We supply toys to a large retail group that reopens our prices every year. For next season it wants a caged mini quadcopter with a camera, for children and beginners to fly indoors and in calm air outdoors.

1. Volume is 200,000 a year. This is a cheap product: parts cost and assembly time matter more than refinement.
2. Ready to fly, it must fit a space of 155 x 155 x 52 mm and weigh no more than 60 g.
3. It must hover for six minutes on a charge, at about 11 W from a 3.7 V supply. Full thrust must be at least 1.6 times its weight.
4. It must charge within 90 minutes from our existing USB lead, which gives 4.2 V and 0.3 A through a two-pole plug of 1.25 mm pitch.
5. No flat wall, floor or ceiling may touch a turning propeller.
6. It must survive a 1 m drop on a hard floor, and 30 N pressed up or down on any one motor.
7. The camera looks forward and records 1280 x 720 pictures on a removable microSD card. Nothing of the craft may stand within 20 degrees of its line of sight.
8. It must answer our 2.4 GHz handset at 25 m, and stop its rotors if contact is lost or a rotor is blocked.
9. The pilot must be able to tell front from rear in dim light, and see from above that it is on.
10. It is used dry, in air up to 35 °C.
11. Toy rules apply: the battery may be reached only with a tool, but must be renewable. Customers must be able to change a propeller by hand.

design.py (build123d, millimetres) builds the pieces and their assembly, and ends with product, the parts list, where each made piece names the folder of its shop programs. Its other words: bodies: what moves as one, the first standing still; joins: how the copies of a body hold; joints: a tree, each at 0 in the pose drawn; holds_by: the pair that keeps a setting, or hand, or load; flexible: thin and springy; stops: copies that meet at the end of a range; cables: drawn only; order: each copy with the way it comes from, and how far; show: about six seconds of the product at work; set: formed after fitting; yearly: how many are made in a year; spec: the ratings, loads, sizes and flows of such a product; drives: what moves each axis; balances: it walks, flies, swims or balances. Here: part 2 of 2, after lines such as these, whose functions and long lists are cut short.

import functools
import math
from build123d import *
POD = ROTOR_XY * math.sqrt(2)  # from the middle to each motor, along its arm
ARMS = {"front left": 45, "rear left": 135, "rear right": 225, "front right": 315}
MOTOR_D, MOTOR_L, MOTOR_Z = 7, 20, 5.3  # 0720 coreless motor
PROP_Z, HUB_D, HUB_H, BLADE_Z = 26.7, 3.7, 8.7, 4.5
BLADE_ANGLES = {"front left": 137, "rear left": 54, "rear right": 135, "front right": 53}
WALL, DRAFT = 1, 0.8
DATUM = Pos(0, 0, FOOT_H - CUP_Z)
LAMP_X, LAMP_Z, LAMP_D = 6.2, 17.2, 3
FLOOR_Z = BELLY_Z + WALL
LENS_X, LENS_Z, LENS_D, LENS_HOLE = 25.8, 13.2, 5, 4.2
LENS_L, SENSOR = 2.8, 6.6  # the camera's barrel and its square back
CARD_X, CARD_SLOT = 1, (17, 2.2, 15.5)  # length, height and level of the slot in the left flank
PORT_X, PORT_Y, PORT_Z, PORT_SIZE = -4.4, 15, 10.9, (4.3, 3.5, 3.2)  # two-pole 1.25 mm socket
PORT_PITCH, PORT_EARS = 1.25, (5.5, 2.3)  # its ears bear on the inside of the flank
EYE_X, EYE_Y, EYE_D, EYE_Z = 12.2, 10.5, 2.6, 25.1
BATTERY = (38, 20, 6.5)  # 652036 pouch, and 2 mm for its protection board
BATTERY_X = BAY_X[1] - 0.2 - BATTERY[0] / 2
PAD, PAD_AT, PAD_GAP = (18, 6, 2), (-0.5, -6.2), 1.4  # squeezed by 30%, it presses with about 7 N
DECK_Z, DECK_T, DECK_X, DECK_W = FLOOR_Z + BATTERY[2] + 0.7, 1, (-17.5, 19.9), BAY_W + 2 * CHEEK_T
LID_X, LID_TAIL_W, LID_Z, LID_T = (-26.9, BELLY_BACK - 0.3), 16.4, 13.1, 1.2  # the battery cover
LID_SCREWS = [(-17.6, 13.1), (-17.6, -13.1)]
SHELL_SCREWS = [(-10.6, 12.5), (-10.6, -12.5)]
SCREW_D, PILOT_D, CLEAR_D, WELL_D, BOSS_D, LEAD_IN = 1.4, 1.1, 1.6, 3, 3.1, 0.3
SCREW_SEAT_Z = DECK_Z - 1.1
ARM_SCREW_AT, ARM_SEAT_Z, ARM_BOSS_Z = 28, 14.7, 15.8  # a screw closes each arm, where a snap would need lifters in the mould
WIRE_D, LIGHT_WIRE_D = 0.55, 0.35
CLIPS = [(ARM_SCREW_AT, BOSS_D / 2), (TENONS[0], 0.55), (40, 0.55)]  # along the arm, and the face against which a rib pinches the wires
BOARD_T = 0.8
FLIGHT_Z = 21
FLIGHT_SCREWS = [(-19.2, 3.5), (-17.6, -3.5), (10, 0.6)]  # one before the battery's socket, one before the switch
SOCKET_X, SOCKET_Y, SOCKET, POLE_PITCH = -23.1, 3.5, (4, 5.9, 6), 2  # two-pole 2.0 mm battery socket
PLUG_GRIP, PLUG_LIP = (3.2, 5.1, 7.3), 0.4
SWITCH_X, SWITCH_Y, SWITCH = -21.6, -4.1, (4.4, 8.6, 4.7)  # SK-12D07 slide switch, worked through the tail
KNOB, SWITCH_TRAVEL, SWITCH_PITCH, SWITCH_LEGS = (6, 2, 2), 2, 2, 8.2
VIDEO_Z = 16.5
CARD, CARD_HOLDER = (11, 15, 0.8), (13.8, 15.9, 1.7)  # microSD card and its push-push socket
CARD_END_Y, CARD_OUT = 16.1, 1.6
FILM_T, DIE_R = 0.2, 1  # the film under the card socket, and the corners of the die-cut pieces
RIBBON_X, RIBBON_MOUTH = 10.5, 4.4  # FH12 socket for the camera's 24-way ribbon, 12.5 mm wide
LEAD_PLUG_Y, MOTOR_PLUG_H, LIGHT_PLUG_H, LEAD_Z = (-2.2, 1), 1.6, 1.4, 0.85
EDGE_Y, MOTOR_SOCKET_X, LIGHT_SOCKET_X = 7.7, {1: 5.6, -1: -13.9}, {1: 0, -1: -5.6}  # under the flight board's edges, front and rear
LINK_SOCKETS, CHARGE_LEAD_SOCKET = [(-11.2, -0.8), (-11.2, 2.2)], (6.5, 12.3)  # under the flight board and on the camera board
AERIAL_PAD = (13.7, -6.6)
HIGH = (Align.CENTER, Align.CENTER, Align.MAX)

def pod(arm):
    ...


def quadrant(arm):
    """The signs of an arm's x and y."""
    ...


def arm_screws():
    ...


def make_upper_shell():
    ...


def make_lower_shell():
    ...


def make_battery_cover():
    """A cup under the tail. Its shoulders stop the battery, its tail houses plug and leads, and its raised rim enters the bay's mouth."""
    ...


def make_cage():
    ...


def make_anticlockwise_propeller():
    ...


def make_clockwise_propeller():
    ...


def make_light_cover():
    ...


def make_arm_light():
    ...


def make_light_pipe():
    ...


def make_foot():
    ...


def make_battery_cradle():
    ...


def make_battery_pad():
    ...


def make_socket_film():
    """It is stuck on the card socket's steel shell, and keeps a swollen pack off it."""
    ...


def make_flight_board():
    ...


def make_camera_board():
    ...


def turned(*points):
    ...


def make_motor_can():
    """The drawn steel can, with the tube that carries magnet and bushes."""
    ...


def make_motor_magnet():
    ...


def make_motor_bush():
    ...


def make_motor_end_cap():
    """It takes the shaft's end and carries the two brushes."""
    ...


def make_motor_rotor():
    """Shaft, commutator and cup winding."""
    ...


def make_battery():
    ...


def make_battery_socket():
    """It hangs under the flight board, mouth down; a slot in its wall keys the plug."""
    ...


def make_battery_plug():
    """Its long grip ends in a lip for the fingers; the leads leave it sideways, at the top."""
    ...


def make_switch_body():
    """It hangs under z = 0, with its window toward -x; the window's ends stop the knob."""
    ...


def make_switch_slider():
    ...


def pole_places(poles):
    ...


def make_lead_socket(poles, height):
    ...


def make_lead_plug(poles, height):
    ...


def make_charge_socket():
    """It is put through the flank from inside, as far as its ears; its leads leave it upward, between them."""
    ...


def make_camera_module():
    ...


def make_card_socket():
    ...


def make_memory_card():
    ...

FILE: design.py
def make_screw(length):
    """Blunt thread-forming pan head screw for plastics; the shank points to -z."""
    r = SCREW_D / 2
    with BuildPart() as screw:
        add(turned((0, -length), (r - 0.25, -length), (r, 0.2 - length), (r, 0), (1.35, 0), (1.35, 0.65), (0.95, 1.15), (0, 1.15)))
        with Locations((0, 0, 1.15)):
            Box(1.5, 0.35, 0.7, align=HIGH, mode=Mode.SUBTRACT)
            Box(0.35, 1.5, 0.7, align=HIGH, mode=Mode.SUBTRACT)
    return screw.part


def propeller_at(arm):
    return DATUM * Pos(pod(arm).position) * Pos(0, 0, PROP_Z) * Rot(0, 0, BLADE_ANGLES[arm])


def edge_socket(arm, rows):
    """The place of an arm's socket under the flight board, with its wires leaving toward the flank."""
    end, side = quadrant(arm)
    return Pos(rows[end], side * EDGE_Y, FLIGHT_Z) * Rot(0, 0, 90 + 90 * side) * Rot(0, 180, 0)


def on_camera_board(place):
    """The place of a socket on the camera board, with its wires leaving forward."""
    return Pos(*place, VIDEO_Z + BOARD_T) * Rot(0, 0, 90)


LINK_PLACES = [Pos(*LINK_SOCKETS[0], FLIGHT_Z) * Rot(0, 0, 90) * Rot(0, 180, 0), on_camera_board(LINK_SOCKETS[1])]
KNOB_OFF = DATUM * Pos(SWITCH_X, SWITCH_Y + SWITCH_TRAVEL / 2, FLIGHT_Z - SWITCH[2] / 2)

if __name__ == "__main__":
    motors = [DATUM * pod(arm) * Pos(0, 0, MOTOR_Z) for arm in ARMS]
    can, magnet, bush, end_cap, rotor = make_motor_can(), make_motor_magnet(), make_motor_bush(), make_motor_end_cap(), make_motor_rotor()
    lamp, shell_screw, short_screw = make_arm_light(), make_screw(6), make_screw(4)
    assembly = Compound(children=[
        DATUM * make_upper_shell(),  # Upper shell-1
        DATUM * make_lower_shell(),  # Lower shell-1
        DATUM * make_cage(),  # Cage-1
        propeller_at("front left") * make_clockwise_propeller(),  # Pale clockwise propeller-1
        propeller_at("rear left") * make_anticlockwise_propeller(),  # Dark anticlockwise propeller-1
        propeller_at("rear right") * make_clockwise_propeller(),  # Dark clockwise propeller-1
        propeller_at("front right") * make_anticlockwise_propeller(),  # Pale anticlockwise propeller-1
        *[place * can for place in motors],  # Motor can
        *[place * magnet for place in motors],  # Motor magnet
        *[place * Pos(0, 0, z) * bush for place in motors for z in (5.5, MOTOR_L - 1.6)],  # Motor bush
        *[place * end_cap for place in motors],  # Motor end cap
        *[place * rotor for place in motors],  # Motor rotor
        *[DATUM * pod(arm) * make_light_cover() for arm in ARMS],  # Light cover
        *[DATUM * pod(arm) * Pos(LAMP_X, 0, LAMP_Z) * lamp for arm in ARMS if "front" in arm],  # Front light
        *[DATUM * pod(arm) * Pos(LAMP_X, 0, LAMP_Z) * lamp for arm in ARMS if "rear" in arm],  # Rear light
        *[pod(arm) * make_foot() for arm in ARMS],  # Foot
        *[DATUM * Pos(EYE_X, y, EYE_Z - WALL) * make_light_pipe() for y in (EYE_Y, -EYE_Y)],  # Light pipe
        DATUM * Pos(0, 0, FLIGHT_Z) * make_flight_board(),  # Flight board-1
        DATUM * Pos(SOCKET_X, SOCKET_Y, FLIGHT_Z) * make_battery_socket(),  # Battery socket-1
        DATUM * Pos(SOCKET_X, SOCKET_Y, FLIGHT_Z) * make_battery_plug(),  # Battery plug-1
        DATUM * Pos(SWITCH_X, SWITCH_Y, FLIGHT_Z) * make_switch_body(),  # Power switch-1
        KNOB_OFF * make_switch_slider(),  # Switch slider-1
        *[DATUM * edge_socket(arm, MOTOR_SOCKET_X) * make_lead_socket(2, MOTOR_PLUG_H) for arm in ARMS],  # Motor socket
        *[DATUM * edge_socket(arm, MOTOR_SOCKET_X) * make_lead_plug(2, MOTOR_PLUG_H) for arm in ARMS],  # Motor plug
        *[DATUM * edge_socket(arm, LIGHT_SOCKET_X) * make_lead_socket(2, LIGHT_PLUG_H) for arm in ARMS],  # Light socket
        *[DATUM * edge_socket(arm, LIGHT_SOCKET_X) * make_lead_plug(2, LIGHT_PLUG_H) for arm in ARMS],  # Light plug
        *[DATUM * place * make_lead_socket(4, MOTOR_PLUG_H) for place in LINK_PLACES],  # Link socket
        *[DATUM * place * make_lead_plug(4, MOTOR_PLUG_H) for place in LINK_PLACES],  # Link plug
        DATUM * on_camera_board(CHARGE_LEAD_SOCKET) * make_lead_socket(2, LIGHT_PLUG_H),  # Charge lead socket-1
        DATUM * on_camera_board(CHARGE_LEAD_SOCKET) * make_lead_plug(2, LIGHT_PLUG_H),  # Charge lead plug-1
        DATUM * Pos(BATTERY_X, 0, FLOOR_Z) * make_battery(),  # Battery-1
        DATUM * make_battery_cradle(),  # Battery cradle-1
        DATUM * Pos(*PAD_AT, FLOOR_Z + BATTERY[2] + PAD_GAP - PAD[2]) * make_battery_pad(),  # Battery pad-1
        DATUM * make_battery_cover(),  # Battery cover-1
        DATUM * Pos(0, 0, VIDEO_Z) * make_camera_board(),  # Camera board-1
        DATUM * Pos(CARD_X, CARD_END_Y, VIDEO_Z) * make_card_socket(),  # Card socket-1
        DATUM * Pos(CARD_X, CARD_END_Y - CARD_OUT - CARD_HOLDER[1] / 2, VIDEO_Z - CARD_HOLDER[2] - FILM_T) * make_socket_film(),  # Socket film-1
        DATUM * Pos(CARD_X, CARD_END_Y, VIDEO_Z - 0.6 - CARD[2]) * make_memory_card(),  # Memory card-1
        DATUM * Pos(LENS_X, 0, LENS_Z) * Rot(0, 90, 0) * make_camera_module(),  # Camera module-1
        DATUM * Pos(PORT_X, PORT_Y, PORT_Z) * make_charge_socket(),  # Charge socket-1
        *[DATUM * Pos(x, y, SCREW_SEAT_Z) * Rot(180, 0, 0) * shell_screw for x, y in SHELL_SCREWS],  # Shell screw
        *[DATUM * Pos(x, y, FLIGHT_Z) * Rot(180, 0, 0) * short_screw for x, y in FLIGHT_SCREWS],  # Board screw
        *[DATUM * Pos(x, y, ARM_SEAT_Z) * Rot(180, 0, 0) * short_screw for x, y in arm_screws()],  # Arm screw
        *[DATUM * Pos(x, y, LID_Z - WALL) * Rot(180, 0, 0) * short_screw for x, y in LID_SCREWS],  # Cover screw
    ])


def lead(d, finish, points, start=None, end=None):
    """A wire on the frame, run smoothly through its points."""
    points = [DATUM.position + Vector(p) for p in points]
    ways = [(b - a) / (b - a).length**2 + (c - b) / (c - b).length**2 for a, b, c in zip(points, points[1:], points[2:])]
    ways = [Vector(start or points[1] - points[0]), *ways, Vector(end or points[-1] - points[-2])]
    return {"d": d, "finish": finish, "through": [["frame", [round(v, 2) for v in p], [round(v, 2) for v in w.normalized()]] for p, w in zip(points, ways)]}


def wire_exits(place, poles):
    """Where the wires leave a lead's plug, and the way in which they run into it."""
    exits = [(place * Pos(x, LEAD_PLUG_Y[0], LEAD_Z)).position for x in pole_places(poles)]
    return exits, (place * Pos(0, 1, 0)).position - place.position


def arm_leads(arm):
    """The motor's pair climbs through the gusset and the light's pair passes round the motor. Both take the lane beside the spine,
    where the motor's pair, pinched by the ribs, shuts the light's pair in under the roof."""
    end, side = quadrant(arm)
    at = lambda along, across, z: (end * (along + across) / math.sqrt(2), side * (along - across) / math.sqrt(2), z)
    lane = lambda w, lift: [at(along, face + WIRE_D + w, z + lift) for (along, face), z in zip(CLIPS, (17.9, 17.25, 16.8))][::-1]
    exits, into = wire_exits(edge_socket(arm, MOTOR_SOCKET_X), 2)
    colours = ("white", "black") if "anticlockwise" in PROPELLERS[arm] else ("red", "blue")  # plus in pole 1, then minus
    for k, (plug, colour) in enumerate(zip(exits[::end * side], colours[::end * side])):
        w = WIRE_D * (k - 0.5)
        inboard = ([at(24, 1.6 + w, 18.7), (13, side * (13 - w), 19.5), (plug.X + 2.4, side * (12.4 - w), 20)] if end > 0 else
                   [at(24.5, 1.6 + w, 18.8), (plug.X - 0.9, side * 12.8, 19.8)])
        yield lead(WIRE_D, f"{colour} plastic", [
            at(POD - 0.5, w, MOTOR_Z), at(POD - 1.25, w, 4.55), at(POD - 2.3, w, 4.25), at(POD - 3.35, w, 4.6), at(POD - 4, w, 5.4), at(POD - 4.5, w, 8),
            at(POD - 4.7, w, 12), at(POD - 5.2, 0.3 + w, 15), at(POD - 6.7, 0.85 + w, 16.5), *lane(w, 0), *inboard, plug], end=into)
    exits, into = wire_exits(edge_socket(arm, LIGHT_SOCKET_X), 2)
    for k, (plug, colour) in enumerate(zip(exits[::end * side], ("red plastic", "copper")[::end * side])):
        w, lift = LIGHT_WIRE_D * (k - 0.5) - 0.15, 0.4 * k
        inboard = ([at(24, 1.3 + w, 19.3), (12, side * (14.2 - w), 20), (plug.X + 4, side * (13.6 - w), 20.1), (plug.X + 0.7, side * 12.2, 20.1)] if end > 0 else
                   [at(24.5, 0.8 + w, 19.4), (-14.6, side * 15.7, 19.9 + lift), (-10.6, side * 14.8, 20 + lift), (plug.X - 1, side * 13, 20.1 + lift / 2)])
        yield lead(LIGHT_WIRE_D, colour, [
            at(POD + LAMP_X - 0.7, 0.3, LAMP_Z - 0.2 + lift), at(POD + 4.2, 0.9, LAMP_Z - 0.2 + lift), at(POD + 3, 2.4, 16.9 + lift), at(POD + 1.6, 3.5, 16.2 + lift),
            at(POD, 3.8, 15.9 + lift), at(POD - 2.2, 3.2, 16.3 + lift), at(POD - 4.8, 1.6 + w, 17.1 + lift / 2), *lane(w, 0.48), *inboard, plug], at(-1, 0, 0), into)


def u_turn(centre, out, across, r):
    """Points of a half circle about centre that bulges along out, and runs from -across to across."""
    return [Vector(centre) + Vector(out) * (r * math.sin(k * math.pi / 4)) - Vector(across) * (r * math.cos(k * math.pi / 4)) for k in range(5)]


def body_leads():
    """Battery pair, charging pair, the link between the boards, the sensor's ribbon and the aerial."""
    board_top, tail = VIDEO_Z + BOARD_T, BATTERY_X - BATTERY[0] / 2
    for k, colour in enumerate(("red", "black")):  # 22 AWG; a loop in the cover, long enough to draw the plug
        plug = Vector(SOCKET_X + 0.6 - 1.2 * k, SOCKET_Y - PLUG_GRIP[1] / 2, FLIGHT_Z - SOCKET[2] - 0.6)
        r = 3.4
        loop = u_turn((plug.X, -3, FLOOR_Z + r + 0.6), (0, -1, 0), DOWN, r)
        aside = Vector(tail - plug.X, 0, 0.4 + 1.3 * k)
        turn = math.acos(1 - aside.length / r)
        bend = [loop[-1] + Vector(0, r * math.sin(a)) + aside.normalized() * (r - r * math.cos(a)) for a in (turn / 3, 2 * turn / 3, turn)]
        yield lead(1.1, f"{colour} plastic", [plug, *loop, *bend])
    exits, into = wire_exits(on_camera_board(CHARGE_LEAD_SOCKET), 2)
    for k, (plug, colour) in enumerate(zip(exits, ("red", "black"))):  # under the card socket, and up past the camera board's corner
        x, top, low = PORT_X + PORT_PITCH * (0.5 - k), PORT_Z + PORT_SIZE[2] / 2, DECK_Z - 0.4
        y, r = PORT_Y - PORT_SIZE[1] + 0.7, (plug.Z - low) / 2
        loop = u_turn((plug.X + 1.2, plug.Y + 0.2 * (1 - k), low + r), (1, 0, 0), (0, 0, 1), r)
        yield lead(0.5, f"{colour} plastic", [(x, y + 0.7 * k, top), (x + 0.5, y + 0.7 * k, low - 0.5), (x + 1.7, y + 0.7 * k, low), (x + 4, y + 0.7 * k, low),
                                             *loop, plug], (0, 0, 1), into)
    (upper, out), (lower, into) = (wire_exits(place, 4) for place in LINK_PLACES)
    for k, colour in enumerate(("red", "black", "yellow", "orange")):  # 50 mm long: the top stands open at a right angle while it is plugged
        r, y = 2.3 + 0.55 * k, FLIGHT_SCREWS[2][1]
        loop = u_turn((FLIGHT_SCREWS[2][0], y, upper[k].Z), (1, 0, 0), (0, 1, 0), r)
        yield lead(0.5, f"{colour} plastic", [upper[k], (-2, y - r, upper[k].Z), *loop, (3, y + r, 19.7), (-3, y + r, 19), lower[k]], -out, into)
    back = LENS_X - LENS_L - 1.6  # the ribbon arches over the bulkhead; it is 12.5 mm wide, and is given by its thickness
    yield lead(0.2, "#c8811e plastic", [(back, 0, LENS_Z + SENSOR / 2), (back, 0, 18.6), (back - 1.6, 0, 20.1), (back - 3.6, 0, 18.8), (RIBBON_X + RIBBON_MOUTH, 0, board_top + 0.9)],
               (0, 0, 1), (-1, 0, 0))
    yield lead(0.5, "white plastic", [(*AERIAL_PAD, FLIGHT_Z + BOARD_T), (15.6, -6.5, 23.5), (20.5, -5.2, 22.9), (23.3, 0, 22.6),
                                     (20.5, 5.2, 22.9), (15.5, 6.8, 23.5), (11.5, 7, 24.2)], (0, 0, 1))


PROPELLERS = {"front left": "Pale clockwise propeller-1", "rear left": "Dark anticlockwise propeller-1",
              "rear right": "Dark clockwise propeller-1", "front right": "Pale anticlockwise propeller-1"}
LIGHTS = ["Front light-1", "Rear light-1", "Rear light-2", "Front light-2"]
MOTOR = "coreless brushed motor 7 x 20, 3.7 V 7 W, 1 mm shaft, two clockwise and two anticlockwise"  # the colours of its leads tell its hand
SLIDE_SWITCH = "right-angle changeover slide switch SK-12D07, 6 mm knob, 0.5 A 50 V"
SMALL_PLUG = {"material": "PA6", "finish": "white plastic", "grams": 0.02}
SMALL_SOCKET = {"material": "PA6", "finish": "black plastic", "grams": 0.04}
NUMBERS = dict(zip(ARMS, range(1, 5)))
FLIGHT_SOCKETS = [*(f"{kind} socket-{n}" for kind in ("Motor", "Light") for n in NUMBERS.values()), "Link socket-1"]
CAMERA_SOCKETS = ["Link socket-2", "Charge lead socket-1"]
UP, DOWN = [0, 0, 1], [0, 0, -1]


def outward(arm):
    return [round(v, 4) for v in pod(arm).position.normalized()]


def spin(turns, seconds, *faster):
    return {"move": {f"{arm} rotor": 360 * (turns + (arm in faster)) for arm in ARMS}, "seconds": seconds, "steady": True}


product = {
    "name": "Caged camera quadcopter",
    "yearly": 200000,
    "pieces": {
        "Upper shell": {"folder": "upper_shell", "material": "ABS", "finish": "#dc1e3c paint"},
        "Lower shell": {"folder": "lower_shell", "material": "ABS", "finish": "#222224 plastic"},
        "Cage": {"folder": "cage", "material": "PA6", "finish": "#19191b plastic", "flexible": True},
        "Pale clockwise propeller": {"folder": "clockwise_propeller", "material": "PP", "finish": "#cfcfd1 plastic"},
        "Dark clockwise propeller": {"folder": "clockwise_propeller", "material": "PP", "finish": "#515255 plastic"},
        "Pale anticlockwise propeller": {"folder": "anticlockwise_propeller", "material": "PP", "finish": "#cfcfd1 plastic"},
        "Dark anticlockwise propeller": {"folder": "anticlockwise_propeller", "material": "PP", "finish": "#515255 plastic"},
        "Light cover": {"folder": "light_cover", "material": "PC", "finish": "#38383b plastic"},  # smoked, and the light shines through
        "Light pipe": {"folder": "light_pipe", "material": "PC", "finish": "clear"},
        "Foot": {"folder": "foot", "material": "TPE", "finish": "black rubber"},
        "Battery cradle": {"folder": "battery_cradle", "material": "ABS", "finish": "#222224 plastic", "set": True},
        "Battery cover": {"folder": "battery_cover", "material": "ABS", "finish": "#222224 plastic"},
        "Battery pad": {"folder": "battery_pad", "material": "foam", "finish": "dark grey foam"},  # it is faced with a slick film
        "Socket film": {"folder": "socket_film", "material": "PET", "finish": "clear"},
        "Flight board": {"folder": "flight_board", "material": "FR4", "finish": "green plastic"},
        "Camera board": {"folder": "camera_board", "material": "FR4", "finish": "green plastic"},
        "Motor can": {"bought": MOTOR, "material": "steel", "finish": "chrome", "grams": 1.6},
        "Motor magnet": {"bought": MOTOR, "material": "steel", "finish": "blackened steel", "grams": 1.15},
        "Motor bush": {"bought": MOTOR, "material": "sintered bronze", "finish": "brass", "grams": 0.02},
        "Motor end cap": {"bought": MOTOR, "material": "PA6", "finish": "white plastic", "grams": 0.1},  # its brushes are precious metal
        "Motor rotor": {"bought": MOTOR, "material": "copper", "finish": "copper", "grams": 0.7},  # its shaft is hardened steel
        "Front light": {"bought": "white LED 3 mm, short body, 20 mA", "material": "acrylic", "finish": "clear", "grams": 0.1},
        "Rear light": {"bought": "red LED 3 mm, short body, 20 mA", "material": "acrylic", "finish": "red plastic", "grams": 0.1},
        "Battery": {"bought": "lithium polymer pack 652036, 3.7 V 350 mAh 35C, with a protection board that reads its own thermistor",
                    "material": "aluminium", "finish": "aluminium", "grams": 10.5},  # only the pouch is aluminium foil
        "Battery plug": {"bought": "two-pole battery plug, 1 mm round contacts at 2.0 mm pitch, 9 A lasting and 15 A peak", "material": "PA6", "finish": "white plastic", "grams": 0.3},
        "Battery socket": {"bought": "two-pole board socket, 1 mm round contacts at 2.0 mm pitch, 9 A lasting and 15 A peak", "material": "PA6", "finish": "white plastic", "grams": 0.2},
        "Power switch": {"bought": SLIDE_SWITCH, "material": "steel", "finish": "zinc steel", "grams": 0.4},
        "Switch slider": {"bought": SLIDE_SWITCH, "material": "PA6", "finish": "black plastic", "grams": 0.07},
        "Motor socket": {"bought": "Pico-EZmate board socket, two poles, 1.2 mm pitch, 3 A", **SMALL_SOCKET},
        "Motor plug": {"bought": "Pico-EZmate keyed plug, two poles, 1.2 mm pitch, 3 A", **SMALL_PLUG},
        "Light socket": {"bought": "ACH board socket, two poles, 1.2 mm pitch, 2 A", **SMALL_SOCKET},
        "Light plug": {"bought": "ACH keyed plug, two poles, 1.2 mm pitch, 2 A", **SMALL_PLUG},
        "Link socket": {"bought": "Pico-EZmate board socket, four poles, 1.2 mm pitch, 2 A", **SMALL_SOCKET, "grams": 0.06},
        "Link plug": {"bought": "Pico-EZmate keyed plug, four poles, 1.2 mm pitch, 2 A", **SMALL_PLUG, "grams": 0.04},
        "Charge lead socket": {"bought": "ACH board socket, two poles, 1.2 mm pitch, 2 A", **SMALL_SOCKET},
        "Charge lead plug": {"bought": "ACH keyed plug, two poles, 1.2 mm pitch, 2 A", **SMALL_PLUG},
        "Charge socket": {"bought": "two-pole right-angle wired socket with ears, 1.25 mm pitch, 1 A", "material": "PA6", "finish": "#b9b9b4 plastic", "grams": 0.1},
        "Camera module": {"bought": "720p JPEG camera module (OV3660) 6.6 x 6.6 with lens and 24-way flexible lead, 0.15 W",
                          "material": "PC", "finish": "black plastic", "grams": 0.6},
        "Card socket": {"bought": "microSD push-push socket", "material": "stainless steel 304", "finish": "stainless steel", "grams": 0.5},
        "Memory card": {"bought": "microSD card 4 GB", "material": "ABS", "finish": "black plastic", "grams": 0.25},
        "Shell screw": {"bought": "TAPPING 1.4x6"},
        "Board screw": {"bought": "TAPPING 1.4x4"},
        "Arm screw": {"bought": "TAPPING 1.4x4"},
        "Cover screw": {"bought": "TAPPING 1.4x4"},
    },
    "bodies": {"frame": ["Lower shell-1"], **{f"{arm} propeller": [f"Motor rotor-{n}", PROPELLERS[arm]] for arm, n in NUMBERS.items()},
               "knob": ["Switch slider-1"]},
    "joins": [
        ["Cage-1", "Lower shell-1", "snap"], ["Upper shell-1", "Lower shell-1", "press"],
        *[[f"Motor can-{n}", "Upper shell-1", "press"] for n in NUMBERS.values()],
        *[[PROPELLERS[arm], f"Motor rotor-{n}", "press"] for arm, n in NUMBERS.items()],
        *[[f"Light cover-{n}", "Upper shell-1", "glue"] for n in NUMBERS.values()],
        *[[LIGHTS[n - 1], f"Light cover-{n}", "glue"] for n in NUMBERS.values()],
        *[[f"Foot-{n}", "Lower shell-1", "snap"] for n in NUMBERS.values()],
        ["Light pipe-1", "Upper shell-1", "glue"], ["Light pipe-2", "Upper shell-1", "glue"],
        *[[copy, "Flight board-1", "solder"] for copy in ("Battery socket-1", "Power switch-1", *FLIGHT_SOCKETS)],
        *[[copy, "Camera board-1", "solder"] for copy in ("Card socket-1", *CAMERA_SOCKETS)],
        *[[copy.replace("socket", "plug"), copy, "press"] for copy in (*FLIGHT_SOCKETS, *CAMERA_SOCKETS)],  # friction locks hold them
        ["Battery plug-1", "Battery socket-1", "press"],  # its sprung contacts hold it, and fingers draw it
        ["Memory card-1", "Card socket-1", "press"],  # the socket's push-push latch holds it
        ["Battery cradle-1", "Camera board-1", "stake"], ["Battery pad-1", "Battery cradle-1", "glue"], ["Socket film-1", "Card socket-1", "glue"],
        ["Camera module-1", "Lower shell-1", "glue"], ["Charge socket-1", "Lower shell-1", "glue"],
    ],
    "joints": [*({"name": f"{arm} rotor", "type": "hinge", "on": "frame", "moves": f"{arm} propeller", "at": list(propeller_at(arm).position),
                  "axis": UP if "anticlockwise" in PROPELLERS[arm] else DOWN} for arm in ARMS),
               {"name": "power", "type": "slide", "on": "frame", "moves": "knob", "at": list(KNOB_OFF.position), "axis": [0, -1, 0],
                "range": [0, SWITCH_TRAVEL], "holds_by": ["Switch slider-1", "Power switch-1"]}],  # off and charge at 0, on at the far end
    "stops": [{"joint": "power", "at": at, "between": ["Switch slider-1", "Power switch-1"]} for at in (0, SWITCH_TRAVEL)],
    # Direct drive, 13,000 rpm a volt. Hover takes 0.7 mN m and 1.1 A at 17,500 rpm; full power, 1.3 mN m and 2 A at 24,000 rpm, lifts 1.9 times the weight.
    # The peak of 2 mN m takes 2.8 A, and that is where the controller limits each motor.
    "drives": [{"joint": f"{arm} rotor", "by": [f"Motor can-{n}", f"Motor rotor-{n}"], "rated": 0.0009, "peak": 0.002, "speed": 180000, "brake": False}
               for arm, n in NUMBERS.items()],
    "balances": True,
    # Rails: VBAT, 3.7 V from the pack (12.2 A), by its 22 AWG leads, plug and socket J1 (9 A, 15 A peak) to two planes of the flight board:
    #   3.2 A in hover at 50 g or 3.5 A at 53 g, 8.4 A at full power, and 11.6 A for moments with all four motors at their limit.
    #   SWITCHED, 0.3 A, from switch SW1 (0.5 A) when it is on; the motors' current does not pass the switch.
    #   +3V0, 50 mA, from SWITCHED by U4, for controller U1, inertial sensor U2 and radio U3.
    #   On the camera board +3V3, +2V8 and +1V5 from U3, U4 and U5, 0.25 A in all.
    # Motors 1 to 4: VBAT, and transistors Q1 to Q4 (5 A) with flyback diodes D1 to D4, by sockets J11 to J14 (3 A) and the 0.55 mm pair in each arm.
    #   Pin 1 is VBAT on all four sockets. It takes the red lead of a clockwise motor (1 and 3) or the white lead of an anticlockwise one (2 and 4).
    #   U1 reads each motor's current on its 10 milliohm shunt, shortens the pulses at 2.8 A, and stops all four if one stays there for 0.3 s (a blocked rotor).
    # Arm lights: VBAT, a resistor each and transistor Q5, by sockets J21 to J24 and the 0.35 mm pair in each arm. Eye lights D9, D10: on the board, also by Q5.
    # Camera: SWITCHED behind the 0.5 A fuse F1, ground and trigger by the four-wire link to the camera board; the sensor by its ribbon.
    # Charging: 4.2 V, 0.3 A from the charger in the USB lead, by the charging socket, its pair, the link's fourth wire, the 0.5 A fuse F2 and SW1 to the pack.
    #   SW1 joins the pack either to SWITCHED or to the charger, so all 0.3 A go into the pack (70 minutes), and nothing runs on the lead.
    # No brakes or encoders. SW1 is the stop: without U1, the pull-downs hold Q1 to Q5 off. U1 also turns them off when the radio link is lost.
    "cables": [*(cable for arm in ARMS for cable in arm_leads(arm)), *body_leads()],
    "order": [
        {"group": "flight board", "steps": [
            {"put": ["Flight board-1"]},
            {"put": [*FLIGHT_SOCKETS, "Battery socket-1"], "from": DOWN, "travel": 10},
            {"put": ["Power switch-1", "Switch slider-1"], "from": DOWN, "travel": 10}]},
        *[{"group": f"{arm} light", "steps": [{"put": [f"Light cover-{n}"]}, {"put": [LIGHTS[n - 1]], "from": [-v for v in outward(arm)], "travel": 8}]}
          for arm, n in NUMBERS.items()],
        {"group": "top", "steps": [
            {"put": ["Upper shell-1"]},
            {"put": ["Light pipe-1", "Light pipe-2"], "from": DOWN, "travel": 15},
            {"put": ["@flight board"], "from": DOWN, "travel": 15},
            {"put": ["Board screw-1", "Board screw-2", "Board screw-3"], "from": DOWN, "travel": 15},
            *[{"put": [f"@{arm} light"], "from": outward(arm), "travel": 10} for arm in ARMS],
            *[{"put": [f"Motor can-{n}", f"Motor magnet-{n}", f"Motor bush-{2 * n - 1}", f"Motor bush-{2 * n}", f"Motor end cap-{n}", f"Motor rotor-{n}"],
               "from": DOWN, "travel": 22} for n in NUMBERS.values()],
            {"put": [copy.replace("socket", "plug") for copy in FLIGHT_SOCKETS], "from": DOWN, "travel": 10}]},  # then the wires are pressed into their lanes
        {"group": "camera board", "steps": [
            {"put": ["Camera board-1"]},
            {"put": CAMERA_SOCKETS, "from": UP, "travel": 10},
            {"put": ["Card socket-1"], "from": DOWN, "travel": 10},
            {"put": ["Socket film-1"], "from": DOWN, "travel": 10}]},
        {"group": "cradle", "steps": [
            {"put": ["Battery cradle-1"]},
            {"put": ["Battery pad-1"], "from": DOWN, "travel": 10},
            {"put": ["@camera board"], "from": UP, "travel": 10}]},
        {"put": ["Lower shell-1"]},
        {"put": ["Charge socket-1"], "path": [[0, -5, 0], [0, 0, 12]]},
        {"put": ["@cradle"], "from": UP, "travel": 15},
        {"put": ["Camera module-1"], "from": UP, "travel": 15},  # its ribbon is locked in first
        {"put": [copy.replace("socket", "plug") for copy in CAMERA_SOCKETS], "from": UP, "travel": 10},
        {"put": ["@top"], "from": UP, "travel": 20},
        {"put": ["Shell screw-1", "Shell screw-2"], "from": DOWN, "travel": 20},
        {"put": [f"Arm screw-{n}" for n in NUMBERS.values()], "from": DOWN, "travel": 20},
        {"put": [f"Foot-{n}" for n in NUMBERS.values()], "from": DOWN, "travel": 8},
        {"put": ["Cage-1"], "from": UP, "travel": 35},  # its struts are sprung outward past the pods, then each collar snaps on its cup from the side
        {"put": list(PROPELLERS.values()), "from": UP, "travel": 20},
        {"put": ["Memory card-1"], "from": [0, 1, 0], "travel": 18},
        {"put": ["Battery-1"], "from": [-1, 0, 0], "travel": 50},
        {"put": ["Battery plug-1"], "from": DOWN, "travel": 16},
        {"put": ["Battery cover-1"], "from": DOWN, "travel": 16},
        {"put": ["Cover screw-1", "Cover screw-2"], "from": DOWN, "travel": 16},
    ],
    "show": [{"move": {"power": SWITCH_TRAVEL}, "seconds": 0.3}, {"light": True, "seconds": 0.3}, spin(1, 1), spin(4, 1),
             spin(8, 1, "rear left", "rear right"), spin(13, 1, "front left", "rear left"), spin(18, 1, "front left", "rear right"), spin(22, 1)],
    "spec": {"grams": 50, "size": [139, 139, 46], "volts": 3.7, "watts": 11, "run_hours": 0.1},
}
